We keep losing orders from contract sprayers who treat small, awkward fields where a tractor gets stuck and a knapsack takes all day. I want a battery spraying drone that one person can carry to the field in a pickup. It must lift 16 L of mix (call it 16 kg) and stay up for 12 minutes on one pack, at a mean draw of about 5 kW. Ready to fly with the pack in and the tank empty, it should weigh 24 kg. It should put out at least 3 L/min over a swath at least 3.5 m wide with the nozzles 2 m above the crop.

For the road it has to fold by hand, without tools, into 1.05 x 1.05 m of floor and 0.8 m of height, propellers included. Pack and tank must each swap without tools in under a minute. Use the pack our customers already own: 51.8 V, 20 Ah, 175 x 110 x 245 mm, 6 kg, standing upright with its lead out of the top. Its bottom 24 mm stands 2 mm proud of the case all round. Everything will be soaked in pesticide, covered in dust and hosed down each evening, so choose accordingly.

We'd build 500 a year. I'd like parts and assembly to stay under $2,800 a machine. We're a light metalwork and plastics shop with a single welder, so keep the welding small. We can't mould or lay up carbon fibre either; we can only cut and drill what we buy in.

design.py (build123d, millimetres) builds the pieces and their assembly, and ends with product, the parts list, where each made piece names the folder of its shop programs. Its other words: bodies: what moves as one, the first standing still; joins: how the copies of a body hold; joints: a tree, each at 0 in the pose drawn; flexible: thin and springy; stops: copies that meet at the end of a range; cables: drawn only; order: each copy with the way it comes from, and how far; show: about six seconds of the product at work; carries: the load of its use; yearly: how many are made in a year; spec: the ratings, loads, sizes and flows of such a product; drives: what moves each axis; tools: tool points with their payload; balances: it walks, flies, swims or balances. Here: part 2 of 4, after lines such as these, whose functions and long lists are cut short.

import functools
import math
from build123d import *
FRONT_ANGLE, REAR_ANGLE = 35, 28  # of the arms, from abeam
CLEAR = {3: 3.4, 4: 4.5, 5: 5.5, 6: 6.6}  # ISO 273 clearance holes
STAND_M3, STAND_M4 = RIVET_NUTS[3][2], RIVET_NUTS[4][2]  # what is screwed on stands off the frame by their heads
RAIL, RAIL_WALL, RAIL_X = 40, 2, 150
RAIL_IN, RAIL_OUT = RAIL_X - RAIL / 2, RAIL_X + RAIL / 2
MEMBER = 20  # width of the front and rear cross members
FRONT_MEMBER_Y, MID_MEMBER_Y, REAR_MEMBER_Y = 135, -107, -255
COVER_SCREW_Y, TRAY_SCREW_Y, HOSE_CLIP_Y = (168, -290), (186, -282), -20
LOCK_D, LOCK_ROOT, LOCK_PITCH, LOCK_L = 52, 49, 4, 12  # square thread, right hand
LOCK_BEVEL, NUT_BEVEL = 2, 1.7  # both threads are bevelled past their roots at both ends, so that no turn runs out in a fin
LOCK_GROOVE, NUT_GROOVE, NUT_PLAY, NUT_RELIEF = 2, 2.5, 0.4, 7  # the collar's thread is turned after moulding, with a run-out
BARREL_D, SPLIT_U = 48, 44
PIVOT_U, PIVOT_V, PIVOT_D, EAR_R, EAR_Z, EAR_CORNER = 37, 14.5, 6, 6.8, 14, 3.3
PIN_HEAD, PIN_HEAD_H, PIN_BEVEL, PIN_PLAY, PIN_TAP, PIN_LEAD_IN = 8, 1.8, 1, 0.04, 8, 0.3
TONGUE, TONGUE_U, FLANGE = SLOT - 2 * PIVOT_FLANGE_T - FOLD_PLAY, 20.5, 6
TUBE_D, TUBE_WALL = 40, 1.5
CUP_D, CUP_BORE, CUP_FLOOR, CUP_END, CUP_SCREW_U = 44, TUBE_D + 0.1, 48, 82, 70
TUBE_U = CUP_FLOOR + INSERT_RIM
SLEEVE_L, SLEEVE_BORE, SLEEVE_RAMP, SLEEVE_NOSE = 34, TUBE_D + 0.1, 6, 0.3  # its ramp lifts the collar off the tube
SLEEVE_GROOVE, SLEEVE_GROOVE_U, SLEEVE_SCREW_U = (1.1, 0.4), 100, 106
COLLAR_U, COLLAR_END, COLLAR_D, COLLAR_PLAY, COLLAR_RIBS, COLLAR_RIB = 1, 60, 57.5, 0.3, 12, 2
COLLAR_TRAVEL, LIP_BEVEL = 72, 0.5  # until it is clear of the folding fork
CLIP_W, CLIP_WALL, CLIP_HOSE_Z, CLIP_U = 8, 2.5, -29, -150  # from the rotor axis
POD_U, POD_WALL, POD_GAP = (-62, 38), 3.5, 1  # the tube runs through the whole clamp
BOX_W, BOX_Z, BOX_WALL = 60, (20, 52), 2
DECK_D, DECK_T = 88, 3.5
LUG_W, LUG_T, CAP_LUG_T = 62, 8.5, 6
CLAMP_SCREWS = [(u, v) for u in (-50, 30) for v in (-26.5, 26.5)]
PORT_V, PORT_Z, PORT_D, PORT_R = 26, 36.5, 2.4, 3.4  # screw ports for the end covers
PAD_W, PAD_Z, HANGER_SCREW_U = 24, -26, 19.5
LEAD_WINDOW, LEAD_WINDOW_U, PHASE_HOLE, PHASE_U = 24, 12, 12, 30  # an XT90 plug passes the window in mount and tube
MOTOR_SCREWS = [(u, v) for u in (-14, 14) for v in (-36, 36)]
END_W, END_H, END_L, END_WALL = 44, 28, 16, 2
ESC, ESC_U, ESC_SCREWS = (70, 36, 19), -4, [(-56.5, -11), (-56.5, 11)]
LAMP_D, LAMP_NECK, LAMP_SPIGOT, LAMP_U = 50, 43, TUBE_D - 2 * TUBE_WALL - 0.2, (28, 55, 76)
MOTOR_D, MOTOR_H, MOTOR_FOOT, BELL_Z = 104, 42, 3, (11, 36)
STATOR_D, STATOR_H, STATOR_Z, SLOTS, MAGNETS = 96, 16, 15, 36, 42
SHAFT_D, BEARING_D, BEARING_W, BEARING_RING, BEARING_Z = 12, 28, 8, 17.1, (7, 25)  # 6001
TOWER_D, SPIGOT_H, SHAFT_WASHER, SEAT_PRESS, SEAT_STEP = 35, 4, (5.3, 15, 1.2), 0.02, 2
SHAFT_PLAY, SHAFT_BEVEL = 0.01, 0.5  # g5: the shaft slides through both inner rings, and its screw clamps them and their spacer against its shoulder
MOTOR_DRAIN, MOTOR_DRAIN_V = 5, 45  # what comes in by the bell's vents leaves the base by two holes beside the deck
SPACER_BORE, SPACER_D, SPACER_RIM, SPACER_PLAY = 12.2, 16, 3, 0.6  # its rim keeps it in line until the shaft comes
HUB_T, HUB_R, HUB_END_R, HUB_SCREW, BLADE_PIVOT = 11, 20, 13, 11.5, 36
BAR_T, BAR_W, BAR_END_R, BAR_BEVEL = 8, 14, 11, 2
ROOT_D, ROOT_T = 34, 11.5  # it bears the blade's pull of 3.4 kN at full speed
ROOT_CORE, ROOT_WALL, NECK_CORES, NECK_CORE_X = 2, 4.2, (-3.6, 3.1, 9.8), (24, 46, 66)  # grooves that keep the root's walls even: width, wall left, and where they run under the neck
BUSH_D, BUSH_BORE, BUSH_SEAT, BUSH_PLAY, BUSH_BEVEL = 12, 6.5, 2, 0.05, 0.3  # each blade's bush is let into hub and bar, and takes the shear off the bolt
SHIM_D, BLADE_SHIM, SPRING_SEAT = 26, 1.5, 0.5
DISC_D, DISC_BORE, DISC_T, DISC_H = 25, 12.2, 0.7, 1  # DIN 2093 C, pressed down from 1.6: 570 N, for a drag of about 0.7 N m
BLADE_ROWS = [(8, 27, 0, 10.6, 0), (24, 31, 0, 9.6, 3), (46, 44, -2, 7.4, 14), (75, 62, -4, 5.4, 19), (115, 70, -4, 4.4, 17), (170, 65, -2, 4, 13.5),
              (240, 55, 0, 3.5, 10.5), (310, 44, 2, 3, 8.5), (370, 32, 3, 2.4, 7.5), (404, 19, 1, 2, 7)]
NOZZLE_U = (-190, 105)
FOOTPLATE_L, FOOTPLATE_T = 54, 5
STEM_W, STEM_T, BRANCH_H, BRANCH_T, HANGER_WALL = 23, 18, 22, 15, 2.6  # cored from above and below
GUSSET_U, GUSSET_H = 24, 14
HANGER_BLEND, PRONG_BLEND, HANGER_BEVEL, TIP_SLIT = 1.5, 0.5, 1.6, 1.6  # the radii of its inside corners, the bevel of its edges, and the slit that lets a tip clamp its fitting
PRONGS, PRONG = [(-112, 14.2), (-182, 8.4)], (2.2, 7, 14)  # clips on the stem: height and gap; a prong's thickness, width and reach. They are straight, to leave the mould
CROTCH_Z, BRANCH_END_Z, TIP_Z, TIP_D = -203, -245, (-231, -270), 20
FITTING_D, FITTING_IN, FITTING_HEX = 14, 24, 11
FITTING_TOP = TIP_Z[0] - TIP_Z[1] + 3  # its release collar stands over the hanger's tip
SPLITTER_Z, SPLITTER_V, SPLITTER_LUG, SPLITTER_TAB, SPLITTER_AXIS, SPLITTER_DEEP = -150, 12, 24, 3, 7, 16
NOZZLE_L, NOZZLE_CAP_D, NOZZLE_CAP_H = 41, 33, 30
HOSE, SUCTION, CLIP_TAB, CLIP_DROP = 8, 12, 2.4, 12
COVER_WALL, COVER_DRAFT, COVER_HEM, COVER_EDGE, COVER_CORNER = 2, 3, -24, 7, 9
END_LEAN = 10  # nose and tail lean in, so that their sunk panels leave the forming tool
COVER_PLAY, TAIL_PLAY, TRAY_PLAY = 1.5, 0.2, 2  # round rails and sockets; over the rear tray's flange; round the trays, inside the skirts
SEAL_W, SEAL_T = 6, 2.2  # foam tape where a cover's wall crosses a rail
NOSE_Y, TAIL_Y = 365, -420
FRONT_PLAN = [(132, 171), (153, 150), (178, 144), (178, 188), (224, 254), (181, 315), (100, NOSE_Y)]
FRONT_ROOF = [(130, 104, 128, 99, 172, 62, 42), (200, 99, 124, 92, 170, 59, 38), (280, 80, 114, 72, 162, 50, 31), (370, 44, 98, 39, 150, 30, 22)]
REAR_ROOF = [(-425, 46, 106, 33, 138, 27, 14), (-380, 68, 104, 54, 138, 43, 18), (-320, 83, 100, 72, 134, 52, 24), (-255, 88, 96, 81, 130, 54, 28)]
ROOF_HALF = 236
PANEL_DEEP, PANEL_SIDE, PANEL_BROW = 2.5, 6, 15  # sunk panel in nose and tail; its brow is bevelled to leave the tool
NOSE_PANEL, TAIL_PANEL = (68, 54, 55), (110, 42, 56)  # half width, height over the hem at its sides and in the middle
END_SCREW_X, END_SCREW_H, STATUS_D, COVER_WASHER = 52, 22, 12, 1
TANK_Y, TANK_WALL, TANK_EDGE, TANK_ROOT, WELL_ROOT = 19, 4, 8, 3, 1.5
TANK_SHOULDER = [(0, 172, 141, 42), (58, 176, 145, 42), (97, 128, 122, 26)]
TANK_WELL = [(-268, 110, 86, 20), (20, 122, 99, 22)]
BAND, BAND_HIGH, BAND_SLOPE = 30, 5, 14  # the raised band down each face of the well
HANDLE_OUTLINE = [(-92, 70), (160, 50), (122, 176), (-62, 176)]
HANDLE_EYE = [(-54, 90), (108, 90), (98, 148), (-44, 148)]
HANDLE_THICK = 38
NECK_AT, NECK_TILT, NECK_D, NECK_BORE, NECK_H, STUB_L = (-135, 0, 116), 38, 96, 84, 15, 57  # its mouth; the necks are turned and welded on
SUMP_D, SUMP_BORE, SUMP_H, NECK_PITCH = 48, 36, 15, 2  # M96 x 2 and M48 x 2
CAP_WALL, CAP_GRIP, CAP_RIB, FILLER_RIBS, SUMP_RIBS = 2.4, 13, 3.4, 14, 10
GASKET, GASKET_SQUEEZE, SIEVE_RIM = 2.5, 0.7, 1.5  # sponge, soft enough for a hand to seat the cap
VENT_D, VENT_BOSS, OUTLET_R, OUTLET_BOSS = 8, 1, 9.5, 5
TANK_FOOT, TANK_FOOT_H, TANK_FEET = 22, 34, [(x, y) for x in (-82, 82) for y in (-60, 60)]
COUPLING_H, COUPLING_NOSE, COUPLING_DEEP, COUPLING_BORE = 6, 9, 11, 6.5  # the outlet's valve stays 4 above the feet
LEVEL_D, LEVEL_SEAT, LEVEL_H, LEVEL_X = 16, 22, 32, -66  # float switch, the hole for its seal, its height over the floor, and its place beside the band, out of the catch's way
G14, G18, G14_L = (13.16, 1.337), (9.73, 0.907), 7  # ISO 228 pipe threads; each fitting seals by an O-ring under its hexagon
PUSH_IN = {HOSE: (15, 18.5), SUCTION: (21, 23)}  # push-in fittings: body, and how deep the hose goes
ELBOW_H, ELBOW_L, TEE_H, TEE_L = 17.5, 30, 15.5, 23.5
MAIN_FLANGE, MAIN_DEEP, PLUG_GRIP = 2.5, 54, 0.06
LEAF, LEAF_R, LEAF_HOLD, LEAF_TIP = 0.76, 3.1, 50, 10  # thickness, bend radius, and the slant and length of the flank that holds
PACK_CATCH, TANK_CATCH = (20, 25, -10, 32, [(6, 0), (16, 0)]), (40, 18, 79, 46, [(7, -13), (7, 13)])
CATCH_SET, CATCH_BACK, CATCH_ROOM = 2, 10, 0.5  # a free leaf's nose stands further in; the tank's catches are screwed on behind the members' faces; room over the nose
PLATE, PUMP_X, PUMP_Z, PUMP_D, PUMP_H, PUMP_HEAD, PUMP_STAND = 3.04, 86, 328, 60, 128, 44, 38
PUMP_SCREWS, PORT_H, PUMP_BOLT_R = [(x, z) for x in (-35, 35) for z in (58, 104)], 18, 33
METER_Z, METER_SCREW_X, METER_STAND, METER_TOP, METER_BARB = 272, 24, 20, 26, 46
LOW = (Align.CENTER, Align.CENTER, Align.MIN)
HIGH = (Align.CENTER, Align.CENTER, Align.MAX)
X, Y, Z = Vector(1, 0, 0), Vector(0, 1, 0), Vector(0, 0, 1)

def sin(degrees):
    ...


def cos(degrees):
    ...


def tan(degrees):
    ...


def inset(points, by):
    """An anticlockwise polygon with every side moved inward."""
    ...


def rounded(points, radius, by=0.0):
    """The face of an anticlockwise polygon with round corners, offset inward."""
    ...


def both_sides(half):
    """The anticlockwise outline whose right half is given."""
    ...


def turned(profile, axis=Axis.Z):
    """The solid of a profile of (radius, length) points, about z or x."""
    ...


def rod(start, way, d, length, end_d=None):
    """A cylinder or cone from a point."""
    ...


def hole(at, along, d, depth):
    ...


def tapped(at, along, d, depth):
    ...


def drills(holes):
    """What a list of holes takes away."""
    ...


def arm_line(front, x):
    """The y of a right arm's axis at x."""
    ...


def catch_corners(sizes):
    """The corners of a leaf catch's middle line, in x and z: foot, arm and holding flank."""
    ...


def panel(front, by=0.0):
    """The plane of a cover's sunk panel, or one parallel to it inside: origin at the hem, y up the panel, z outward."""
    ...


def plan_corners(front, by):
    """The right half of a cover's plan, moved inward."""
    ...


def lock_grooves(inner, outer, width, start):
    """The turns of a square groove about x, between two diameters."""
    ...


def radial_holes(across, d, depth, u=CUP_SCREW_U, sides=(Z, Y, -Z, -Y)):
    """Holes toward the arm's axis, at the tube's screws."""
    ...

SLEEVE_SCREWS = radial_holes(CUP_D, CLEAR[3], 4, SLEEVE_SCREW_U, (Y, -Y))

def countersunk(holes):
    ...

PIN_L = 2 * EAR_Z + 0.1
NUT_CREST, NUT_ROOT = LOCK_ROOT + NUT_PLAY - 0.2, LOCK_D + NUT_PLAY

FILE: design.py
NUT_BORE, NUT_END = NUT_CREST + 0.2, LOCK_L + 0.5  # the thread's crest as bored, and where its run-out begins
NUT_MOUTH = NUT_BORE + 2 * NUT_BEVEL
NUT_PHASE = (NUT_GROOVE - LOCK_GROOVE) / 2 - 0.05  # the tightened collar bears on the flanks that pull it home


def make_pivot_pin():
    r, head = (PIVOT_D - PIN_PLAY) / 2, PIN_HEAD / 2
    with BuildPart() as pin:
        add(turned([(0, -PIN_L), (r - 0.3, -PIN_L), (r, 0.3 - PIN_L), (r, 0), (head, 0), (head, PIN_HEAD_H - PIN_BEVEL), (head - PIN_BEVEL, PIN_HEAD_H), (0, PIN_HEAD_H)]))
        add(drills([hole((0, 0, -PIN_L), Z, 4, PIN_TAP + 2)]), mode=Mode.SUBTRACT)
    return pin.part


def collar_blank():
    """The collar as moulded, before its thread is turned."""
    lip, bore, lip_bore, r = SPLIT_U + FLANGE, (BARREL_D + COLLAR_PLAY) / 2, (CUP_D + COLLAR_PLAY) / 2, COLLAR_D / 2
    waist = r - (lip - COLLAR_U) * tan(1.2)
    with BuildPart() as collar:
        add(turned([(NUT_MOUTH / 2, COLLAR_U), (r, COLLAR_U), (waist, lip - 2), (waist - 2.2, lip + 4), (waist - 2.6, COLLAR_END), (lip_bore + 0.15, COLLAR_END),
                    (lip_bore, lip + LIP_BEVEL), (lip_bore + LIP_BEVEL, lip), (bore, lip), (NUT_CREST / 2, COLLAR_U + (NUT_MOUTH - NUT_CREST) / 2)], Axis.X))
        ribs = [Plane.YZ.offset(u) * Pos(0, root - 1) * Wire.make_polygon([(-w, 0), (w, 0), (w - 1, 1 + high), (1 - w, 1 + high)])
                for u, root, w, high in ((COLLAR_U, r, 2.8, COLLAR_RIB), (lip - 3, waist, 2.2, COLLAR_RIB - 0.4))]
        add([Solid.make_loft(ribs, ruled=True).rotate(Axis.X, k * 360 / COLLAR_RIBS) for k in range(COLLAR_RIBS)])
    return collar.part


def make_lock_collar():
    with BuildPart() as collar:
        add(collar_blank())
        add(turned([(0, 0), (NUT_BORE / 2, 0), (NUT_BORE / 2, NUT_END - NUT_BEVEL), (NUT_MOUTH / 2, NUT_END), (NUT_MOUTH / 2, NUT_END + NUT_RELIEF), (0, NUT_END + NUT_RELIEF)], Axis.X), mode=Mode.SUBTRACT)
        for groove in lock_grooves(LOCK_ROOT - 1, NUT_ROOT, NUT_GROOVE, NUT_PHASE):
            add(groove, mode=Mode.SUBTRACT)
    return collar.part


def make_guide_sleeve():
    r, bore, end, (wide, deep) = CUP_D / 2, SLEEVE_BORE / 2, CUP_END + SLEEVE_L, SLEEVE_GROOVE
    groove = [(r, SLEEVE_GROOVE_U), (r - deep, SLEEVE_GROOVE_U), (r - deep, SLEEVE_GROOVE_U + wide), (r, SLEEVE_GROOVE_U + wide)]
    with BuildPart() as sleeve:
        add(turned([(bore, CUP_END), (r, CUP_END), *groove, (r, end - SLEEVE_RAMP), (bore + SLEEVE_NOSE, end), (bore, end)], Axis.X))
        add(countersunk(SLEEVE_SCREWS), mode=Mode.SUBTRACT)
    return sleeve.part


def arm_tube(reach):
    """Along x from the socket's mouth, with holes for the screws of tongue and sleeve, for the two that locate the pod, and for the leads."""
    end = reach + POD_U[1]
    with BuildPart() as tube:
        add(turned([(r, u) for r, u in zip([TUBE_D / 2] * 2 + [TUBE_D / 2 - TUBE_WALL] * 2, (TUBE_U, end, end, TUBE_U))], Axis.X))
        add(drills([*radial_holes(TUBE_D, CLEAR[3] + 0.1, 4), *radial_holes(TUBE_D, 3, 4, SLEEVE_SCREW_U, (Y, -Y)), hole((reach + LEAD_WINDOW_U, 0, 0), Z, LEAD_WINDOW, TUBE_D),
                    *[hole((reach + s * HANGER_SCREW_U, 0, -TUBE_D / 2), Z, CLEAR[4], 4) for s in (-1, 1)]]), mode=Mode.SUBTRACT)
    return tube.part


def make_arm_clip():
    """A band round the tube, with an eye for the hose and a lug for its screw; the slit is not drawn"""
    with BuildPart() as clip:
        with BuildSketch(Plane.YZ):
            for z, d in ((0, TUBE_D), (CLIP_HOSE_Z, HOSE + 0.6)):
                with Locations((0, z)):
                    Circle(d / 2 + CLIP_WALL)
                    Circle(d / 2, mode=Mode.SUBTRACT)
            with Locations((0, CLIP_HOSE_Z - HOSE / 2 - 1)):
                Rectangle(2 * CLIP_WALL, CLIP_W, align=(Align.CENTER, Align.MAX))
        extrude(amount=CLIP_W)
        with Locations((CLIP_W / 2, 0, CLIP_HOSE_Z - HOSE / 2 - CLIP_W / 2 - 1.8)):
            Cylinder(2.7, 2 * CLIP_WALL + 4, rotation=(90, 0, 0))  # screw head and nut
    return clip.part


# ================================================================ motor pod
def mount_section():
    """The extrusion: a box for the controller on a saddle for the tube, under a deck for the motor."""
    (low, high), r = BOX_Z, TUBE_D / 2
    with BuildSketch() as section:
        Circle(r + POD_WALL)
        Rectangle(LUG_W, 2 * LUG_T + POD_GAP)
        Rectangle(r * 1.4, high, align=(Align.CENTER, Align.MIN))
        with Locations((0, (low + high) / 2)):
            RectangleRounded(BOX_W, high - low, 1.5)
        with Locations((0, high - DECK_T / 2)):
            RectangleRounded(DECK_D + 2, DECK_T, 0.5)
        with Locations((0, (low + POD_WALL + high - DECK_T) / 2)):
            RectangleRounded(BOX_W - 2 * BOX_WALL, high - low - POD_WALL - DECK_T, 1, mode=Mode.SUBTRACT)
        with Locations((-PORT_V, PORT_Z), (PORT_V, PORT_Z)):
            Circle(PORT_R)
            Circle(PORT_D / 2, mode=Mode.SUBTRACT)
        with Locations((0, PORT_Z)):
            Rectangle(2 * PORT_V, PORT_D * 0.6, mode=Mode.SUBTRACT)
        Circle(r, mode=Mode.SUBTRACT)
        with Locations((0, POD_GAP / 2)):
            Rectangle(DECK_D, DECK_D, align=(Align.CENTER, Align.MAX), mode=Mode.SUBTRACT)
    return section.sketch


def deck_outline():
    """What stays of the deck, seen from above."""
    with BuildSketch() as deck:
        Circle(DECK_D / 2)
        with Locations((sum(POD_U) / 2, 0)):
            Rectangle(POD_U[1] - POD_U[0] + 16, LUG_W)
        fillet(deck.vertices().filter_by(lambda v: abs(v.X) < DECK_D / 2 and abs(v.Y) > 1), 6)
    return deck.sketch


def make_motor_mount():
    with BuildPart() as mount:
        extrude(Plane.YZ.offset(POD_U[0]) * mount_section(), POD_U[1] - POD_U[0], dir=X)
        extrude(deck_outline(), 2 * BOX_Z[1], dir=Z, mode=Mode.INTERSECT)
        add(drills([*[hole((u, v, BOX_Z[1]), -Z, CLEAR[4], DECK_T + 1) for u, v in MOTOR_SCREWS], hole((PHASE_U, 0, BOX_Z[1]), -Z, PHASE_HOLE, DECK_T + 1),
                    *[hole((u, v, BOX_Z[1]), -Z, CLEAR[3], DECK_T + 1) for u, v in ESC_SCREWS],
                    *[tapped((u, v, POD_GAP / 2), Z, 4, LUG_T + 1) for u, v in CLAMP_SCREWS], hole((LEAD_WINDOW_U, 0, 0), Z, LEAD_WINDOW, BOX_Z[0] + POD_WALL + 1)]), mode=Mode.SUBTRACT)
    return mount.part


def cap_section():
    """The extrusion: the lower half of the clamp, with a pad for the hanger."""
    r = TUBE_D / 2
    with BuildSketch() as section:
        Circle(r + POD_WALL)
        RectangleRounded(LUG_W, 2 * CAP_LUG_T + POD_GAP, 1)
        RectangleRounded(PAD_W, -2 * PAD_Z, 1)
        Circle(r, mode=Mode.SUBTRACT)
        with Locations((0, -POD_GAP / 2)):
            Rectangle(DECK_D, DECK_D, align=(Align.CENTER, Align.MIN), mode=Mode.SUBTRACT)
    return section.sketch


CAP_HOLES = [*[hole((u, v, -POD_GAP / 2), -Z, CLEAR[4], CAP_LUG_T + 2) for u, v in CLAMP_SCREWS], *[tapped((s * HANGER_SCREW_U, 0, PAD_Z), Z, 4, 9) for s in (-1, 1)]]


def make_clamp_cap():
    with BuildPart() as cap:
        extrude(Plane.YZ.offset(POD_U[0]) * cap_section(), POD_U[1] - POD_U[0], dir=X)
        add(drills(CAP_HOLES), mode=Mode.SUBTRACT)
    return cap.part


def make_pod_cover():
    """It closes an end of the controller's box; z = 0 is its seat."""
    with BuildPart() as cover:
        with BuildSketch():
            RectangleRounded(BOX_W, END_H + 2, 2)
        extrude(amount=END_WALL, taper=2)
        with BuildSketch(Plane.XY.offset(END_WALL)):
            RectangleRounded(END_W, END_H, 5)
        extrude(amount=END_L - END_WALL, taper=2)
        fillet(cover.edges().group_by(Axis.Z)[-1], 3)
        with BuildSketch():
            RectangleRounded(END_W - 2 * END_WALL, END_H - 2 * END_WALL, 3)
        extrude(amount=END_L - END_WALL, taper=2, mode=Mode.SUBTRACT)
        fillet(cover.faces().filter_by(Axis.Z).sort_by(Axis.Z)[-2].edges(), 1)
        with GridLocations(2 * PORT_V, 0, 2, 1):
            Hole(CLEAR[3] / 2)
    return cover.part


ESC_SEAT = BOX_Z[1] - DECK_T


def make_speed_controller():
    with BuildPart() as esc:
        with Locations((ESC_U - ESC[0] / 2, 0, PORT_Z)):
            Box(*ESC)
        fillet(esc.edges(), 2)
        with Locations((POD_U[0] + 0.5, 0, PORT_Z)):
            Box(ESC_U - POD_U[0] - 4, ESC[1] - 5, ESC_SEAT - PORT_Z, align=(Align.MIN, Align.CENTER, Align.MIN))  # heat spreader, against the deck
        add(drills([hole((u, v, ESC_SEAT), -Z, 3, 6) for u, v in ESC_SCREWS]), mode=Mode.SUBTRACT)
    return esc.part


def make_lamp_base():
    """Its spigot is sealed into the tube's end, and takes nothing of the clamp's squeeze."""
    start, neck, _ = LAMP_U
    with BuildPart() as base:
        add(turned([(0, start), (LAMP_SPIGOT / 2 - 0.5, start), (LAMP_SPIGOT / 2, start + 0.5), (LAMP_SPIGOT / 2, POD_U[1]), (LAMP_NECK / 2, POD_U[1]), (LAMP_NECK / 2, neck), (0, neck)], Axis.X))
    return base.part


def make_lamp_lens():
    _, neck, end = LAMP_U
    with BuildPart() as lens:
        add(turned([(0, neck), (LAMP_D / 2, neck), (LAMP_D / 2, neck + 9), (LAMP_D / 2 - 4, end), (0, end)], Axis.X))
        fillet(lens.edges().filter_by(GeomType.CIRCLE).sort_by(Axis.X)[-1], 7)
    return lens.part


# ================================================================ motor
def make_motor_base():
    (lower, upper), seat, tower = BEARING_Z, (BEARING_D - SEAT_PRESS) / 2, TOWER_D / 2
    with BuildPart() as base:
        add(turned([(seat + 1, 0), (DECK_D / 2, 0), (MOTOR_D / 2, BELL_Z[0] - 3), (MOTOR_D / 2, BELL_Z[0] - 1), (MOTOR_D / 2 - 2, BELL_Z[0] - 1), (DECK_D / 2 - 1, MOTOR_FOOT), (tower + 2, MOTOR_FOOT),
                    (tower + 2, STATOR_Z), (tower, STATOR_Z), (tower, upper + BEARING_W), (seat, upper + BEARING_W), (seat, upper), (seat - SEAT_STEP, upper),
                    (seat - SEAT_STEP, lower + BEARING_W), (seat, lower + BEARING_W), (seat, lower - 1), (seat + 1, lower - 2)]))
        with Locations(MOTOR_SCREWS):
            Cylinder(4.5, BELL_Z[0] - 2, align=LOW)
            Cylinder(4 / 2, BELL_Z[0], align=LOW, mode=Mode.SUBTRACT)
        with Locations((PHASE_U, 0)):
            Hole(PHASE_HOLE / 2)
        with GridLocations(0, 2 * MOTOR_DRAIN_V, 1, 2):
            Hole(MOTOR_DRAIN / 2)
    return base.part


def make_bearing_spacer():
    """It stands between the inner rings, so that the shaft's screw doesn't press through the balls."""
    length = BEARING_Z[1] - BEARING_Z[0] - BEARING_W
    with BuildPart() as spacer:
        Cylinder(SPACER_D / 2, length, align=LOW)
        with Locations((0, 0, length / 2)):
            Cylinder((BEARING_D - SPACER_PLAY) / 2 - SEAT_STEP, SPACER_RIM)
        Hole(SPACER_BORE / 2)
        chamfer(spacer.edges().filter_by(GeomType.CIRCLE).filter_by(lambda edge: abs(edge.radius - SPACER_D / 2) > 1), 0.4)
    return spacer.part


def make_motor_stator():
    """A laminated ring on six spokes, with a coil on each tooth."""
    r = STATOR_D / 2
    with BuildPart() as stator:
        with BuildSketch(Plane.XY.offset(STATOR_Z)):
            Circle(r - 14)
            Circle(r - 19, mode=Mode.SUBTRACT)
            with PolarLocations(r - 24, 6):
                Rectangle(14, 4)
            Circle(TOWER_D / 2 + 3)
            Circle(TOWER_D / 2, mode=Mode.SUBTRACT)
            with PolarLocations(r - 1, SLOTS):
                Rectangle(1.8, 6.4)
        extrude(amount=STATOR_H)
        with Locations((0, 0, STATOR_Z + STATOR_H / 2)), PolarLocations(r - 8, SLOTS):
            Box(13, 5.4, STATOR_H + 5)
    return stator.part


HUB_SCREWS = [(x, y) for x in (-HUB_SCREW, HUB_SCREW) for y in (-HUB_SCREW, HUB_SCREW)]


def make_motor_rotor():
    """The vented bell with its magnets and its shaft."""
    (skirt, eave), r, shaft, shoulder = BELL_Z, MOTOR_D / 2, SHAFT_D / 2, BEARING_Z[1] + BEARING_W
    journal, end = (SHAFT_D - SHAFT_PLAY) / 2, BEARING_Z[0] + 0.1
    with BuildPart() as rotor:
        add(turned([(0, end), (journal - SHAFT_BEVEL, end), (journal, end + SHAFT_BEVEL), (journal, shoulder), (BEARING_RING / 2 - 0.5, shoulder), (BEARING_RING / 2 - 0.5, shoulder + 1.5), (HUB_R + 1, shoulder + 1.5),
                    (HUB_R + 3, eave + 2), (r - 6, eave), (r - 1.5, eave - 2), (r - 1.5, skirt), (r, skirt), (r, eave), (r - 4, eave + 3), (HUB_R + 4, MOTOR_H - 1), (HUB_R + 2, MOTOR_H),
                    (shaft - 0.02, MOTOR_H), (shaft - 0.02, MOTOR_H + SPIGOT_H - 0.5), (shaft - 0.5, MOTOR_H + SPIGOT_H), (0, MOTOR_H + SPIGOT_H)]))
        with Locations((0, 0, STATOR_Z + STATOR_H / 2)), PolarLocations(r - 2.3, MAGNETS):
            Box(2.4, 5.6, STATOR_H + 1)
        with Locations((0, 0, eave - 2.5)), PolarLocations(r - 1, 12):
            Box(5, 14, 2, mode=Mode.SUBTRACT)
        add(drills([hole((0, 0, BEARING_Z[0]), Z, 5, 12), *[hole((x, y, MOTOR_H), -Z, 4, 8) for x, y in HUB_SCREWS]]), mode=Mode.SUBTRACT)
    return rotor.part


# ================================================================ propeller
BAR_GAP = ROOT_T + 2 * BLADE_SHIM + SPRING_SEAT + DISC_H
BUSH_L = BAR_GAP + 2 * BUSH_SEAT
GATE_FLAT = 0.25 - ROOT_D / 2
BLADE_PIVOTS = [(BLADE_PIVOT, 0), (-BLADE_PIVOT, 0)]


def hub_outline():
    lean = math.degrees(math.asin((HUB_R - HUB_END_R) / (BLADE_PIVOT - HUB_SCREW)))
    with BuildSketch() as outline:
        SlotCenterToCenter(2 * HUB_SCREW, 2 * HUB_R)
        with Locations(BLADE_PIVOTS):
            Circle(HUB_END_R)
        Polygon(*both_sides([(x + r * sin(lean), s * r * cos(lean)) for s, x, r in ((-1, HUB_SCREW, HUB_R), (-1, BLADE_PIVOT, HUB_END_R), (1, BLADE_PIVOT, HUB_END_R), (1, HUB_SCREW, HUB_R))]), align=None)
    return outline.sketch


def make_propeller_hub():
    with BuildPart() as hub:
        extrude(hub_outline(), HUB_T, dir=Z)
        Hole(SHAFT_D / 2)
        with Locations(HUB_SCREWS):
            Hole(CLEAR[4] / 2)
        with Locations(BLADE_PIVOTS):
            Hole(6 / 2)
        with Locations([(x, y, HUB_T) for x, y in BLADE_PIVOTS]):
            Cylinder(BUSH_D / 2, BUSH_SEAT, align=HIGH, mode=Mode.SUBTRACT)
    return hub.part


def top_bar_outline():
    with BuildSketch() as outline:
        Rectangle(2 * BLADE_PIVOT, BAR_W)
        with Locations(BLADE_PIVOTS):
            Circle(BAR_END_R)
        fillet(outline.vertices().filter_by(lambda v: abs(abs(v.Y) - BAR_W / 2) < 0.01), 8)
    return outline.sketch


def make_hub_bar():
    with BuildPart() as bar:
        extrude(top_bar_outline(), BAR_T, dir=Z)
        chamfer(bar.edges().group_by(Axis.Z)[-1], BAR_BEVEL)
        with Locations(BLADE_PIVOTS):
            Hole(CLEAR[6] / 2)
            Cylinder(BUSH_D / 2, BUSH_SEAT, align=LOW, mode=Mode.SUBTRACT)
    return bar.part


def make_blade_bush():
    with BuildPart() as bush:
        Cylinder((BUSH_D - BUSH_PLAY) / 2, BUSH_L, align=LOW)
        chamfer(bush.edges().filter_by(GeomType.CIRCLE), BUSH_BEVEL)
        Hole(BUSH_BORE / 2)
    return bush.part


def make_blade_spring():
    """A disc spring as fitted: its rim lies on z = 0."""
    with BuildPart() as disc:
        add(turned([(DISC_D / 2, 0), (DISC_D / 2, DISC_T), (DISC_BORE / 2, DISC_H), (DISC_BORE / 2, DISC_H - DISC_T)]))
    return disc.part


def aerofoil(row, hand):
    """The upper and lower points of a blade's section, from the leading edge; hand 1 turns anticlockwise from above."""
    x, chord, middle, thick, pitch = row
    stations = [(0, 0), (0.02, 0.36), (0.08, 0.68), (0.2, 0.94), (0.35, 1), (0.55, 0.87), (0.75, 0.62), (0.9, 0.38), (0.98, 0.2), (1, 0)]
    camber = chord * pitch / 100
    point = lambda s, t: Vector(x, hand * (middle + chord * (0.5 - s)), chord * (0.42 - s) * tan(pitch) + camber * (s * (1 - s) - 0.2) + t * thick / 2)
    return [point(s, t) for s, t in stations], [point(s, -t) for s, t in stations]


def blade_root():
    """The eye that turns on the bush, with a flat for the gate."""
    bore, r, t = BUSH_D / 2 + 0.1, ROOT_D / 2, ROOT_T / 2
    return turned([(bore, 0), (bore + 0.05, -t), (r - 0.3, -t), (r, 0), (r - 0.3, t), (bore + 0.05, t)]).split(Plane.YZ.offset(GATE_FLAT))


def blade_cores(hand):
    """What the upper and the lower half of the mould take out of the root: a ring each from the eye, and grooves under the neck."""
    r, w, far = (BUSH_D + ROOT_D) / 4, ROOT_CORE / 2, ROOT_T
    upper, lower = ([turned([(r - w, s * ROOT_WALL / 2), (r + w, s * ROOT_WALL / 2), (r + w + 0.2, s * far), (r - w - 0.2, s * far)])] for s in (1, -1))

    def floor(x, y):
        a, b = next(pair for pair in zip(BLADE_ROWS, BLADE_ROWS[1:]) if x <= pair[1][0])
        back = aerofoil([p + (q - p) * (x - a[0]) / (b[0] - a[0]) for p, q in zip(a, b)], 1)[0]
        p, q = next(pair for pair in zip(back, back[1:]) if y >= pair[1].Y)
        return p.Z + (q.Z - p.Z) * (y - p.Y) / (q.Y - p.Y) - ROOT_WALL
    for y in NECK_CORES:
        stations, leans = (math.sqrt((ROOT_D / 2 - w) ** 2 - y ** 2), *NECK_CORE_X), (-0.2, 0, 0, 0.2)
        lower.append(Solid.make_loft([Wire.make_polygon([(x, hand * (y - w), floor(x, y)), (x, hand * (y + w), floor(x, y)), (x + lean, hand * (y + w + 0.2), -far), (x + lean, hand * (y - w - 0.2), -far)])
                                      for x, lean in zip(stations, leans)], ruled=True))
    return upper, lower


def blade(hand):
    sections = [Wire([Edge.make_spline(side, parameters=list(range(len(side)))) for side in aerofoil(row, hand)]) for row in BLADE_ROWS]
    upper, lower = blade_cores(hand)
    with BuildPart() as piece:
        add(Solid.make_loft(sections))
        add(blade_root())
        add(upper + lower, mode=Mode.SUBTRACT)
    return piece.part


def make_ccw_blade():
    return blade(1)


def make_cw_blade():
    return blade(-1)


# ================================================================ hanger and nozzles
HANGER_TOP = PAD_Z - FOOTPLATE_T
CLAMP_LUG_U, CLAMP_LUG_Z, CLAMP_LUG_V = FITTING_D / 2 + 5.5, TIP_Z[1] + 6, 6.5


def branch_z(u):
    """The height of a branch's middle."""
    return CROTCH_Z + (BRANCH_END_Z - CROTCH_Z) * u / NOZZLE_U[u > 0]


def branch_top(u):
    return branch_z(u) + BRANCH_H / 2 + GUSSET_H * max(0, 1 - abs(u) / GUSSET_U)


def hanger_cores():
    """What the two slides take out: the stem from above; the stem, the branches' channels and the tips from below."""
    def pocket(u0, u1, v, floor, mouth):
        """Its floor has a height at each end, its corners are round, and it widens toward its mouth."""
        deepest, out = max(floor, key=lambda z: abs(mouth - z)), math.copysign(1, u1 - u0)
        grow = lambda z: abs(mouth - z) * tan(0.6)
        side = [(u0, floor[0]), (u1, floor[1]), (u1 + out * grow(floor[1]), mouth), (u0 - out * grow(floor[0]), mouth)]
        with BuildPart() as core:
            add(Solid.make_loft([Wire.make_polygon([(u, s * (v + grow(deepest) - grow(z)), z) for u, z in side]) for s in (-1, 1)], ruled=True))
            fillet(core.edges().filter_by(lambda edge: abs(edge.center().Z - mouth) > 1), min(HANGER_BLEND, v - 0.1))
        return core.part
    web, u, v, below = (PAD_Z + CROTCH_Z) / 2, STEM_W / 2 - HANGER_WALL - 1, STEM_T / 2 - HANGER_WALL - 1.2, TIP_Z[1] - 2
    lower = [pocket(-u, u, v - 0.4, (web - HANGER_WALL,) * 2, below)]
    for end, bays in zip(NOZZLE_U, (4, 2)):
        way = math.copysign(1, end)
        ribs = [STEM_W / 2 - 1, *[GUSSET_U + (abs(end) - TIP_D / 2 + 2 - GUSSET_U) * k / bays for k in range(bays + 1)]]
        for inner, outer in zip(ribs, ribs[1:]):
            u0, u1 = way * (inner + 1.6), way * (outer - 1.6)
            lower.append(pocket(u0, u1, BRANCH_T / 2 - HANGER_WALL - 0.5, [branch_top(x) - HANGER_WALL - 0.4 for x in (u0, u1)], below))
        seat = TIP_Z[1] + FITTING_IN
        lower.append(turned([(0, below), (FITTING_D / 2, below), (FITTING_D / 2, TIP_Z[1] + 12), (FITTING_D / 2 - 0.01, seat), (FITTING_D / 2 - 0.6, seat), (FITTING_D / 2 - 0.8, TIP_Z[0] + 1), (0, TIP_Z[0] + 1)]).moved(Pos(end, 0) * Rot(0, 0, 180 * (end > 0))))
        lower.append(pocket(end, end + way * (CLAMP_LUG_U + 7), TIP_SLIT / 2, (CLAMP_LUG_Z + 7,) * 2, below))
    return [pocket(-u, u, v, (web,) * 2, PAD_Z + 2)], lower


def make_hanger():
    upper, lower = hanger_cores()
    with BuildPart() as hanger:
        for outline, thick in (([(-STEM_W / 2, CROTCH_Z - 4), (STEM_W / 2, CROTCH_Z - 4), (STEM_W / 2, PAD_Z - 1), (-STEM_W / 2, PAD_Z - 1)], STEM_T),
                               ([(u, branch_z(u) - BRANCH_H / 2) for u in (NOZZLE_U[0], 0, NOZZLE_U[1])] + [(u, branch_top(u)) for u in (NOZZLE_U[1], GUSSET_U, 0, -GUSSET_U, NOZZLE_U[0])], BRANCH_T)):
            steps = [(-thick / 2, HANGER_BEVEL), (HANGER_BEVEL - thick / 2, 0.25), (0, 0), (thick / 2 - HANGER_BEVEL, 0.25), (thick / 2, HANGER_BEVEL)]
            add(Solid.make_loft([Wire.make_polygon([(u, v, z) for u, z in inset(outline, by)]) for v, by in steps], ruled=True))
        add(Solid.make_loft([Wire.make_polygon([(-u, v, z), (u, v, z), (u, v, PAD_Z), (-u, v, PAD_Z)]) for v, u, z in
                             ((-PAD_W / 2, FOOTPLATE_L / 2 - 0.3, HANGER_TOP + 0.15), (0, FOOTPLATE_L / 2, HANGER_TOP), (PAD_W / 2, FOOTPLATE_L / 2 - 0.3, HANGER_TOP + 0.15))], ruled=True))
        fillet(hanger.edges(Select.NEW), HANGER_BLEND)
        add(rod((0, 0, SPLITTER_Z), Y, 9, SPLITTER_V, 7.5))
        fillet(hanger.edges(Select.NEW), HANGER_BLEND)
        for z, gap in PRONGS:
            with BuildSketch(Plane((0, STEM_T / 2 - 1.5, z), x_dir=X, z_dir=Y)):
                with GridLocations(gap + PRONG[0], 0, 2, 1):
                    Rectangle(*PRONG[:2])
            extrude(amount=PRONG[2], taper=1)
            fillet(hanger.edges(Select.NEW), PRONG_BLEND)
        for end in NOZZLE_U:
            add(turned([(0, TIP_Z[1]), (TIP_D / 2, TIP_Z[1]), (TIP_D / 2, TIP_Z[0] - 3), (TIP_D / 2 - 2.5, TIP_Z[0]), (0, TIP_Z[0])]).moved(Pos(end, 0) * Rot(0, 0, 180 * (end > 0))))
            add([rod((end + math.copysign(CLAMP_LUG_U, end), 0, CLAMP_LUG_Z), way, 9.4, CLAMP_LUG_V, 8.6) for way in (Y, -Y)])
        add(upper + lower, mode=Mode.SUBTRACT)
        lugs = [(end + math.copysign(CLAMP_LUG_U, end), 0, CLAMP_LUG_Z) for end in NOZZLE_U]
        add(drills([*[hole((s * HANGER_SCREW_U, 0, PAD_Z), -Z, CLEAR[4], FOOTPLATE_T + 1) for s in (-1, 1)], hole((0, SPLITTER_V, SPLITTER_Z), -Y, PORT_D, SPLITTER_V),
                    *[hole(at, way, d, CLAMP_LUG_V + 1) for at in lugs for way, d in ((Y, CLEAR[3]), (-Y, PORT_D))]]), mode=Mode.SUBTRACT)
    return hanger.part


def make_nozzle_fitting():
    """Long push-in fitting, G1/8: z = 0 is the top of its hexagon, under the hanger's tip."""
    with BuildPart() as fitting:
        Cylinder(FITTING_D / 2 - 0.02, FITTING_IN, align=LOW)
        Cylinder(FITTING_D / 2 - 1.1, FITTING_TOP, align=LOW)
        with BuildSketch():
            RegularPolygon(FITTING_D / 2, 6, major_radius=False)
        extrude(amount=-FITTING_HEX)
        Cylinder(G18[0] / 2, FITTING_HEX + 6, align=HIGH)
        Hole(6 / 2)
        with Locations((0, 0, FITTING_TOP)):
            Cylinder(HOSE / 2, PUSH_IN[HOSE][1], align=HIGH, mode=Mode.SUBTRACT)
    return fitting.part


def make_nozzle_body():
    """It hangs from z = 0; its anti-drip valve points along x."""
    middle = -NOZZLE_L / 2 - 2
    with BuildPart() as body:
        add(turned([(0, 0), (8, 0), (8, -9), (10, -11), (10, -NOZZLE_L - 12), (0, -NOZZLE_L - 12)]))
        add(turned([(0, 0), (9, 0), (9, 17), (14, 18), (14, 32), (9, 36), (8, 42), (0, 42)], Axis.X).moved(Pos(0, 0, middle)))
        add([Box(17, 3, 31, mode=Mode.PRIVATE).moved(Location((27, 0, middle), (k * 60, 0, 0))) for k in range(3)])
        Hole(6 / 2)
        Cylinder(G18[0] / 2, 7, align=HIGH, mode=Mode.SUBTRACT)
    return body.part


def make_nozzle_cap():
    """Screw cap with its 110 degree flat fan tip; z = 0 is its rim."""
    r, h = NOZZLE_CAP_D / 2, NOZZLE_CAP_H
    with BuildPart() as cap:
        add(turned([(10, 0), (r - 1.5, 0), (r - 1.5, -14), (11, -17), (10, 6 - h), (6, 5 - h), (5.5, -h), (0.5, -h), (0.5, 2 - h), (3, 6 - h), (3, -12), (10, -12)]))
        with Locations((0, 0, -7)), PolarLocations(r - 1.5, 8):
            Box(3, 3, 14)
        with Locations((0, 0, -h)):
            Box(1.2, 14, 3, mode=Mode.SUBTRACT)
    return cap.part


SPLITTER_MOUTHS = [(Vector(0, 22), Y), *[(Vector(s * 24 * sin(35), -24 * cos(35)), Vector(s * sin(35), -cos(35))) for s in (1, -1)]]


def make_hose_splitter():
    """Push-in Y, 8 mm, lying on z = 0, with a mounting lug in its crotch."""
    with BuildPart() as splitter:
        with Locations((0, 0, SPLITTER_AXIS)):
            Sphere(7.01, rotation=(30, 20, 0))
            add([rod((0, 0, 0), way, 13.6, at.length) for at, way in SPLITTER_MOUTHS])
            add([rod((0, 0, 0), way, 6, at.length) for at, way in SPLITTER_MOUTHS] + [rod(at, -way, HOSE, SPLITTER_DEEP) for at, way in SPLITTER_MOUTHS], mode=Mode.SUBTRACT)
        with Locations((0, -SPLITTER_LUG)):
            Box(14, 12, SPLITTER_TAB, align=LOW)
            Cylinder(CLEAR[3] / 2, SPLITTER_TAB, align=LOW, mode=Mode.SUBTRACT)
    return splitter.part


# ================================================================ covers
def roof_section(row, by):
    y, crown, hump_x, hump_z, foot_x, foot_z, rim = row
    half = [(0.5 * hump_x, crown - 0.25 * (crown - hump_z)), (0.88 * hump_x, crown - 0.78 * (crown - hump_z)), (hump_x + 3, hump_z - 0.12 * (hump_z - foot_z)),
            ((hump_x + foot_x) / 2, foot_z + 0.33 * (hump_z - foot_z)), (foot_x, foot_z), ((foot_x + ROOF_HALF) / 2, 0.55 * foot_z + 0.45 * rim), (ROOF_HALF, rim)]
    points = [Vector(x, y, z) for x, z in [(-x, z) for x, z in reversed(half)] + [(0, crown)] + half]
    ways = [(b - a).normalized() for a, b in zip(points[:1] + points[:-1], points[1:] + points[-1:])]
    points = [p + Vector(w.Z, 0, -w.X) * by for p, w in zip(points, ways)]
    steps = [-23, -18, -14, -12, -10.5, -9, -5, 0, 5, 9, 10.5, 12, 14, 18, 23]
    feet = [Vector(p.X, y, 3 * COVER_HEM) for p in (points[-1], points[0])]
    return Wire([Edge.make_spline(points, parameters=steps), *Wire.make_polygon([points[-1], *feet, points[0]], close=False).edges()])


def cover_plan(front, z, by):
    """A cover's outline at a height."""
    end, rise = NOSE_Y if front else TAIL_Y, z - COVER_HEM
    *sides, before, (x, y) = plan_corners(front, rise * tan(COVER_DRAFT))
    lean = end - math.copysign(tan(END_LEAN), end) * rise
    return rounded(both_sides([*sides, before, (x + (before[0] - x) * (lean - y) / (before[1] - y), lean)]), COVER_CORNER, by)

def panel_sink(front, by):
    """What the sunk panel takes from the nose or the tail: an arch with bevelled sides, open at the hem."""
    half, side, middle = NOSE_PANEL if front else TAIL_PANEL
    arches = []
    for out, grow in ((0, -1), (2 * PANEL_DEEP, 1)):
        x, up = half + grow * PANEL_SIDE + by / 5, grow * PANEL_BROW
        arch = Edge.make_three_point_arc((x, side + up), (0, middle + up), (-x, side + up))
        arches.append(panel(front, by - out) * Wire([arch, *Wire.make_polygon([(-x, side + up), (-x, -30), (x, -30), (x, side + up)], close=False).edges()]))
    return Solid.make_loft(arches, ruled=True)


@functools.cache
def cover_form(front, by, hem):
    """The solid under a cover's outer face (by = 0) or inner face (by = its wall), down to the height hem."""
    roof = FRONT_ROOF if front else REAR_ROOF
    with BuildPart() as form:
        add(Solid.make_loft([Pos(0, 0, z) * cover_plan(front, z, by).outer_wire() for z in (hem, max(row[1] for row in roof) + 2)], ruled=True))
        add(Solid.make_loft([roof_section(row, by) for row in roof]), mode=Mode.INTERSECT)
        fillet(form.faces().filter_by(lambda f: f.normal_at().Z > 0.5).sort_by(SortBy.AREA)[-1].edges(), COVER_EDGE - by)
        add(panel_sink(front, by), mode=Mode.SUBTRACT)
    return form.part


COVER_NOTCH = RAIL / 2 + COVER_PLAY
COVER_SIDE = FRONT_PLAN[2][0] + COVER_HEM * tan(COVER_DRAFT)  # the side walls' outer face at the arm axis


def cover_notches(front):
    """Plan outlines of what is routed away up to the frame's top, over each socket and each rail; between the rails the wall goes down past the tray."""
    angle, way, (y0, y1) = (FRONT_ANGLE, 1, (130, 180)) if front else (REAR_ANGLE, -1, (-284, -250))
    sockets = [[(s * (x + v * sin(angle)), arm_line(front, x) - way * v * cos(angle)) for x, v in ((x0, -COVER_NOTCH), (x1, -COVER_NOTCH), (x1, COVER_NOTCH), (x0, COVER_NOTCH))]
               for x0, x1 in [(184, 210) if front else (152, 180)] for s in (1, -1)]
    near, wide = RAIL_IN - COVER_PLAY, RAIL_OUT + 0.8
    return sockets + [[(s * near, y0), (s * wide, y0), (s * wide, y1), (s * near, y1)] for s in (1, -1)]


def cover_seal(front):
    """Foam tape across the right rail, under the cover's wall."""
    _, y0 = cover_notches(front)[-2][0]
    with BuildPart() as seal:
        with BuildSketch():
            add(cover_plan(front, COVER_NOTCH, (COVER_WALL - SEAL_W) / 2))
            add(cover_plan(front, COVER_NOTCH, (COVER_WALL + SEAL_W) / 2), mode=Mode.SUBTRACT)
            with Locations((RAIL_X, y0)):
                Rectangle(RAIL, 50, align=(Align.CENTER, Align.MIN), mode=Mode.INTERSECT)
        extrude(amount=SEAL_T)
    return seal.part


def cover_holes(front):
    face = panel(front)
    ends = [(s * END_SCREW_X, CLEAR[4]) for s in (-1, 1)] + ([] if front else [(0, STATUS_D)])
    return [*[hole(face.from_local_coords((x, END_SCREW_H)), -face.z_dir, d, 3 * COVER_WALL) for x, d in ends],
            *[hole((s * (COVER_SIDE + 0.2), COVER_SCREW_Y[not front], 0), X * -s, CLEAR[4], 2.5 * COVER_WALL) for s in (-1, 1)]]


def cover(front):
    with BuildPart() as shell:
        add(cover_form(front, 0, COVER_HEM))
        add(cover_form(front, COVER_WALL, COVER_HEM - 8), mode=Mode.SUBTRACT)
        for outline in cover_notches(front):
            extrude(Face(Wire.make_polygon([(x, y, COVER_NOTCH) for x, y in outline])), 2 * RAIL, dir=-Z, mode=Mode.SUBTRACT)
        add(drills(cover_holes(front)), mode=Mode.SUBTRACT)
    return shell.part


def make_front_cover():
    return cover(True)


def make_rear_cover():
    return cover(False)


# ================================================================ tank
NECK = Plane(NECK_AT, x_dir=(cos(NECK_TILT), 0, sin(NECK_TILT)), z_dir=(-sin(NECK_TILT), 0, cos(NECK_TILT)))
TANK_FLOOR = TANK_WELL[0][0]
SUMP = Plane((0, 0, TANK_FLOOR - SUMP_H), x_dir=X, z_dir=-Z)
WELL_LEAN = math.degrees(math.atan((TANK_WELL[1][2] - TANK_WELL[0][2]) / (TANK_WELL[1][0] - TANK_FLOOR)))
LEVEL = Plane((LEVEL_X, TANK_WELL[0][2] + LEVEL_H * tan(WELL_LEAN), TANK_FLOOR + LEVEL_H), x_dir=X, z_dir=(0, cos(WELL_LEAN), -sin(WELL_LEAN)))
LEVEL_HOLE = hole(LEVEL.origin, -LEVEL.z_dir, LEVEL_SEAT, 3 * TANK_WALL)
SUMP_HOLE = hole((0, 0, TANK_FLOOR), Z, SUMP_D - 2 * TANK_WALL, 2 * TANK_WALL)
STUB = NECK.offset(-NECK_H)  # the moulded collar that carries the filler neck


def tank_outline(row, banded):
    _, x, y, corner = row
    quarter = [(x, y - corner), (x - corner, y)]
    if banded:
        quarter = [(x + BAND_HIGH, BAND), (x, BAND + BAND_SLOPE), *quarter, (BAND + BAND_SLOPE, y), (BAND, y + BAND_HIGH)]
    return both_sides([(u, -v) for u, v in reversed(quarter)] + quarter)


def tank_block(rows, banded, by):
    """A block through the rows with its edges rounded, offset inward."""
    with BuildPart() as block:
        add(Solid.make_loft([Wire.make_polygon([(u, v, row[0]) for u, v in tank_outline(row, banded)]) for row in rows], ruled=True))
        if by:
            offset(amount=-by, kind=Kind.INTERSECTION)
        fillet(block.edges() - block.edges().group_by(Axis.Z)[-1] if banded else block.edges(), TANK_EDGE - by)
    return block.part


# The tank's catches hang under the members before and behind it; this is the front one, as the tank sees it.
TANK_CATCH_AT = Plane((0, FRONT_MEMBER_Y - MEMBER / 2 + CATCH_BACK + TANK_CATCH[4][0][0] - TANK_Y, -RAIL - STAND_M3), x_dir=-Y, z_dir=-Z)


def catch_notch(by):
    """The notch across a band: a catch's flank lies on its foot, and the catch's arm clear of its ramp."""
    _, root, nose, tip = (TANK_CATCH_AT.from_local_coords(corner) for corner in catch_corners(TANK_CATCH))
    up, out = (root - nose).normalized(), (tip - nose).normalized()
    nose += (up * (LEAF / 2) + out * (LEAF / 2 + CATCH_ROOM)) / -sin(up.get_angle(out))
    corners = [(p.Y, p.Z) for p in (nose, nose + out * 20, nose + up * 45)]
    with BuildPart() as notch:
        extrude(Plane.YZ * rounded(corners, 2, -by), BAND + BAND_SLOPE, both=True)
    return notch.part


@functools.cache
def tank_form(by):
    """The solid inside the tank's outer face (by = 0) or inner face (by = its wall)."""
    with BuildPart() as handle:
        extrude(Plane.XZ * rounded(HANDLE_OUTLINE, 22, by), HANDLE_THICK / 2 - by, both=True)
        extrude(Plane.XZ * rounded(HANDLE_EYE, 12, -by), HANDLE_THICK, both=True, mode=Mode.SUBTRACT)
        fillet(handle.faces().filter_by(Axis.Y).edges(), TANK_EDGE - by)
    with BuildPart() as tank:
        add(tank_block(TANK_SHOULDER, False, by))
        for room, root in ((tank_block(TANK_WELL, True, by), WELL_ROOT), (handle.part, TANK_ROOT), (rod(STUB.origin, -STUB.z_dir, NECK_D - 2 * by, STUB_L), TANK_ROOT)):
            add(room)
            fillet(tank.edges(Select.NEW), root + by)
        with PolarLocations(0, 2):
            add(catch_notch(by), mode=Mode.SUBTRACT)
    return tank.part


def make_tank():
    with BuildPart() as tank:
        add(tank_form(0))
        add(tank_form(TANK_WALL), mode=Mode.SUBTRACT)
        add(drills([LEVEL_HOLE, SUMP_HOLE]), mode=Mode.SUBTRACT)
    return tank.part


def neck_profile(d, bore, high):
    """A threaded neck that is spin-welded to the tank: z = 0 is its mouth, and a spigot centres it. The sieve's rim lies in a recess, so that the gasket seals on the neck itself."""
    r, spigot = d / 2, d / 2 - TANK_WALL - 0.05
    return [(bore / 2, -SIEVE_RIM), (bore / 2 + SIEVE_RIM, -SIEVE_RIM), (bore / 2 + SIEVE_RIM, 0), (r - 1.2, 0), (r, -1.2), (r, -high), (spigot, -high), (spigot, -high - TANK_WALL), (bore / 2, -high - TANK_WALL)]


def make_filler_neck():
    with BuildPart() as neck:
        add(turned(neck_profile(NECK_D, NECK_BORE, NECK_H)))
    return neck.part


def make_drain_neck():
    with BuildPart() as neck:
        add(turned(neck_profile(SUMP_D, SUMP_BORE, SUMP_H)))
    return neck.part


CAP_SEAT = GASKET - GASKET_SQUEEZE  # from a neck's mouth to the inside of its cap


def tank_cap(d, ribs, port, boss, bore):
    """A ribbed cap: z = 0 is the neck's mouth, and a port with a boss lies in its middle. It is moulded with a smaller bore, and threaded after."""
    r, top, draft = d / 2 + CAP_WALL, CAP_SEAT + CAP_WALL, tan(0.7) * (bore < d)
    with BuildPart() as cap:
        add(turned([(d / 2 + 0.4, -CAP_GRIP), (r + 0.4, -CAP_GRIP), (r, top - 1.5), (r - 1.5, top), (OUTLET_R + 0.4, top), (OUTLET_R, top + boss), (port / 2 + (CAP_WALL + boss) * draft, top + boss),
                    (port / 2, CAP_SEAT), (bore / 2 - (CAP_GRIP + CAP_SEAT) * draft, CAP_SEAT), (bore / 2, (d - bore) / 2 + 0.4 - CAP_GRIP)]))
        rib = Solid.make_loft([Wire.make_polygon([(r - 1, -w, z), (out, 0.4 - w, z), (out, w - 0.4, z), (r - 1, w, z)]) for z, out, w in ((-CAP_GRIP, r + CAP_RIB, 1.5), (top - 2, r + CAP_RIB - 0.8, 1.2))], ruled=True)
        with PolarLocations(0, ribs):
            add(rib)
    return cap.part


def make_filler_cap():
    return tank_cap(NECK_D, FILLER_RIBS, VENT_D, VENT_BOSS, NECK_D)


def make_bottom_cap():
    return tank_cap(SUMP_D, SUMP_RIBS, G14[0], OUTLET_BOSS, SUMP_D)


def make_outlet_valve():
    """Self-closing quick coupling, G1/4; z = 0 is its seat on the cap. Its poppet, which the elbow's nose holds open, and its latch are not drawn"""
    with BuildPart() as valve:
        with BuildSketch():
            RegularPolygon(8.5, 6, major_radius=False)
        extrude(amount=COUPLING_H)
        with Locations((8, 0, COUPLING_H / 2)):
            Box(9, 10, 3)  # release key
        Cylinder(G14[0] / 2, G14_L, align=HIGH)
        Cylinder(G14[0] / 2 - 1, G14_L + 12, align=HIGH)
        Hole(COUPLING_BORE / 2)
        with Locations((0, 0, COUPLING_H)):
            Cylinder(COUPLING_NOSE / 2, COUPLING_DEEP, align=HIGH, mode=Mode.SUBTRACT)
    return valve.part


def make_outlet_elbow():
    """The coupling's other half, which stays on the suction hose; z = 0 is the valve's mouth."""
    body, deep = PUSH_IN[SUCTION]
    with BuildPart() as elbow:
        Cylinder((COUPLING_NOSE + PLUG_GRIP) / 2, COUPLING_DEEP - 0.5, align=HIGH)
        Cylinder(7, ELBOW_H, align=LOW)
        add(rod((0, 7.5, ELBOW_H), -Y, body, ELBOW_L + 7.5))
        add([rod(Z * -COUPLING_DEEP, Z, COUPLING_BORE, COUPLING_DEEP + ELBOW_H + 1), rod(Z * ELBOW_H, -Y, SUCTION - 3, ELBOW_L), rod((0, -ELBOW_L, ELBOW_H), Y, SUCTION, deep)], mode=Mode.SUBTRACT)
    return elbow.part


def make_tank_vent():
    """An umbrella valve that lets air in; z = 0 is its seat on the cap, and a barb holds it."""
    with BuildPart() as vent:
        add(turned([(1, -6), (VENT_D / 2 - 0.5, -6), (VENT_D / 2 + 0.8, -CAP_WALL - VENT_BOSS), (VENT_D / 2 + 0.3, -CAP_WALL - VENT_BOSS), (VENT_D / 2 + 0.3, 0), (7, 0), (6, 2), (1, 2)]))
    return vent.part


def sieve(bore, deep):
    """A mesh basket that hangs in a neck by its rim, under the cap's gasket."""
    r = bore / 2 - 0.25
    with BuildPart() as basket:
        add(turned([(0, -deep), (r - 5, -deep), (r, -4), (r, 0), (r + SIEVE_RIM, 0), (r + SIEVE_RIM, SIEVE_RIM), (r - 1.2, SIEVE_RIM), (r - 1.2, -4), (r - 6, 1.2 - deep), (0, 1.2 - deep)]))
        with Locations((0, 0, -deep / 2 - 2)), PolarLocations(r - 3, 12):
            Box(10, bore / 10, deep - 12, mode=Mode.SUBTRACT)
    return basket.part


def make_tank_foot():
    with BuildPart() as foot:
        with BuildSketch():
            RectangleRounded(TANK_FOOT, TANK_FOOT, 2)
        extrude(amount=-TANK_FOOT_H)
    return foot.part


def make_level_switch():
    """z = 0 is its seat on the seal; a barb holds it, and the float lies inside the tank."""
    with BuildPart() as switch:
        add(turned([(0, -46), (7.5, -46), (7.5, -22), (4, -20), (4, -14), (LEVEL_D / 2 + 0.6, -8.5), (LEVEL_D / 2, -8.5), (LEVEL_D / 2, 0), (0, 0)]))
        with BuildSketch():
            RegularPolygon(10, 6, major_radius=False)
        extrude(amount=3)
        Cylinder(6.5, 11, align=LOW)
        add(rod((0, 0, 7), -Y, 7.6, 18))
    return switch.part


# ================================================================ pumps and plumbing
PUMP_Y = FRONT_MEMBER_Y + MEMBER / 2 + STAND_M4 + PLATE + PUMP_STAND
PUMP_FOOT, PUMP_PORT = 4, PUMP_D / 2 + 5
METER_Y = PUMP_Y - PUMP_STAND + METER_STAND


def make_pump_head():
    """Its valves let liquid in at -x and out at +x; its four bolts take it either way round under the motor."""
    with BuildPart() as head:
        with BuildSketch(Plane.XY.offset(4)):
            Circle(PUMP_D / 2 + 1)
            with PolarLocations(PUMP_BOLT_R, 4, 45):
                Circle(5.5)
        extrude(amount=PUMP_HEAD - 4)
        with Locations((0, 0, 4)), PolarLocations(PUMP_D / 2 + 1, 12, 15):
            Box(2.4, 2.4, PUMP_HEAD - 4, align=LOW)  # ribs
        with BuildSketch():
            with PolarLocations(PUMP_BOLT_R, 4, 45):
                RegularPolygon(3.5, 6, major_radius=False)  # the bolts' nuts
        extrude(amount=4)
        add(rod((-PUMP_PORT, 0, PORT_H), X, 20, 2 * PUMP_PORT))
        with Locations((0, 0, PUMP_HEAD)):
            Cylinder(12, 14, align=HIGH, mode=Mode.SUBTRACT)
        add(drills([hole((-PUMP_PORT, 0, PORT_H), X, 8, 2 * PUMP_PORT + 1), *[hole((s * PUMP_PORT, 0, PORT_H), X * -s, G14[0], 10) for s in (-1, 1)]]), mode=Mode.SUBTRACT)
    return head.part


def make_pump_body():
    """The motor over the head, with its foot toward -y."""
    with BuildPart() as pump:
        with Locations((0, 0, PUMP_HEAD)):
            Cylinder(PUMP_D / 2, PUMP_H - PUMP_HEAD, align=LOW)
        fillet(pump.edges().group_by(Axis.Z)[-1], 5)
        with Locations((0, 0, PUMP_HEAD)), PolarLocations(PUMP_BOLT_R, 4, 45):
            Cylinder(5.5, 6, align=LOW)
        with Locations((0, -PUMP_STAND, (PUMP_SCREWS[0][1] + PUMP_SCREWS[1][1]) / 2)):
            Box(2 * PUMP_SCREWS[-1][0] + 13, PUMP_FOOT, 60, align=(Align.CENTER, Align.MIN, Align.CENTER))
            Box(30, 16, 60, align=(Align.CENTER, Align.MIN, Align.CENTER))
        add(turned([(0, PUMP_HEAD), (4.05, PUMP_HEAD), (4.05, 54), (17.5, 54), (17.5, 106), (4.05, 106), (4.05, 116), (1.5, 116), (1.5, PUMP_H), (0, PUMP_H)]), mode=Mode.SUBTRACT)
        add(drills([hole((x, -PUMP_STAND, z), Y, CLEAR[4], PUMP_FOOT + 1) for x, z in PUMP_SCREWS]), mode=Mode.SUBTRACT)
    return pump.part


def make_pump_rotor():
    """Shaft, magnet rotor and the eccentric that works the diaphragm."""
    with BuildPart() as rotor:
        add(turned([(0, 36), (4, 36), (4, 54.2), (17, 54.2), (17, 105.8), (4, 105.8), (4, 115), (0, 115)]))
        with Locations((1.5, 0, 33)):
            Cylinder(9.5, 8, align=LOW)
    return rotor.part


def pipe_fitting(mouths, male=True):
    """A swivelling push-in elbow or tee for 8 mm hose on a G1/4 thread, which points down from z = 0."""
    body, deep = PUSH_IN[HOSE]
    with BuildPart() as fitting:
        with BuildSketch():
            RegularPolygon(8 if male else 8.5, 6, major_radius=False)
        extrude(amount=5.5 if male else G14_L + 0.5)
        if male:
            Cylinder(G14[0] / 2, G14_L, align=HIGH)
        Cylinder(7, TEE_H, align=LOW)
        add([rod(Z * TEE_H - way * 7.5, way, body, TEE_L + 7.5) for way in mouths])
        add([rod((0, 0, -G14_L - 1), Z, HOSE - 2.5, TEE_H + G14_L + 2), *[rod((0, 0, TEE_H), way, HOSE - 3, TEE_L) for way in mouths]], mode=Mode.SUBTRACT)
        add([rod(Z * TEE_H + way * TEE_L, -way, HOSE, deep) for way in mouths], mode=Mode.SUBTRACT)
        if not male:
            Cylinder(G14[0] / 2, G14_L, align=LOW, mode=Mode.SUBTRACT)
    return fitting.part


def make_flow_meter():
    """Its ports are upright; its ears lie toward -y."""
    back = -METER_STAND
    with BuildPart() as meter:
        add(rod((0, back, 0), Y, 36, 32))
        with BuildSketch(Plane.XZ.offset(-back)):
            SlotCenterToCenter(2 * METER_SCREW_X, 12)
        extrude(amount=-PUMP_FOOT)
        add(turned([(0, -METER_BARB), (4.6, -METER_BARB), (5, -32), (9, -32), (9, METER_TOP), (G14[0] / 2, METER_TOP), (G14[0] / 2, METER_TOP + G14_L - 0.5), (0, METER_TOP + G14_L - 0.5)]))
        for z in (-32, METER_TOP - 7):
            with BuildSketch(Plane.XY.offset(z)):
                RegularPolygon(9.5, 6, major_radius=False)
            extrude(amount=7)
        Hole(7 / 2)
        add(drills([hole((s * METER_SCREW_X, back, 0), Y, CLEAR[4], PUMP_FOOT + 1) for s in (-1, 1)]), mode=Mode.SUBTRACT)
    return meter.part


def make_rail_clip():
    """A nylon P-clip: its tab lies on z = 0, and the hose runs along x."""
    with BuildPart() as clip:
        with BuildSketch(Plane.YZ):
            with Locations((-CLIP_DROP, HOSE / 2 + 1.8)):
                Circle(HOSE / 2 + 1.8)
            with Locations((-CLIP_DROP, 0)):
                Rectangle(CLIP_DROP + 5, CLIP_TAB, align=(Align.MIN, Align.MIN))
            with Locations((-CLIP_DROP, HOSE / 2 + 1.8)):
                Circle(HOSE / 2 + 0.3, mode=Mode.SUBTRACT)
        extrude(amount=5, both=True)
        Hole(4.4 / 2)
    return clip.part
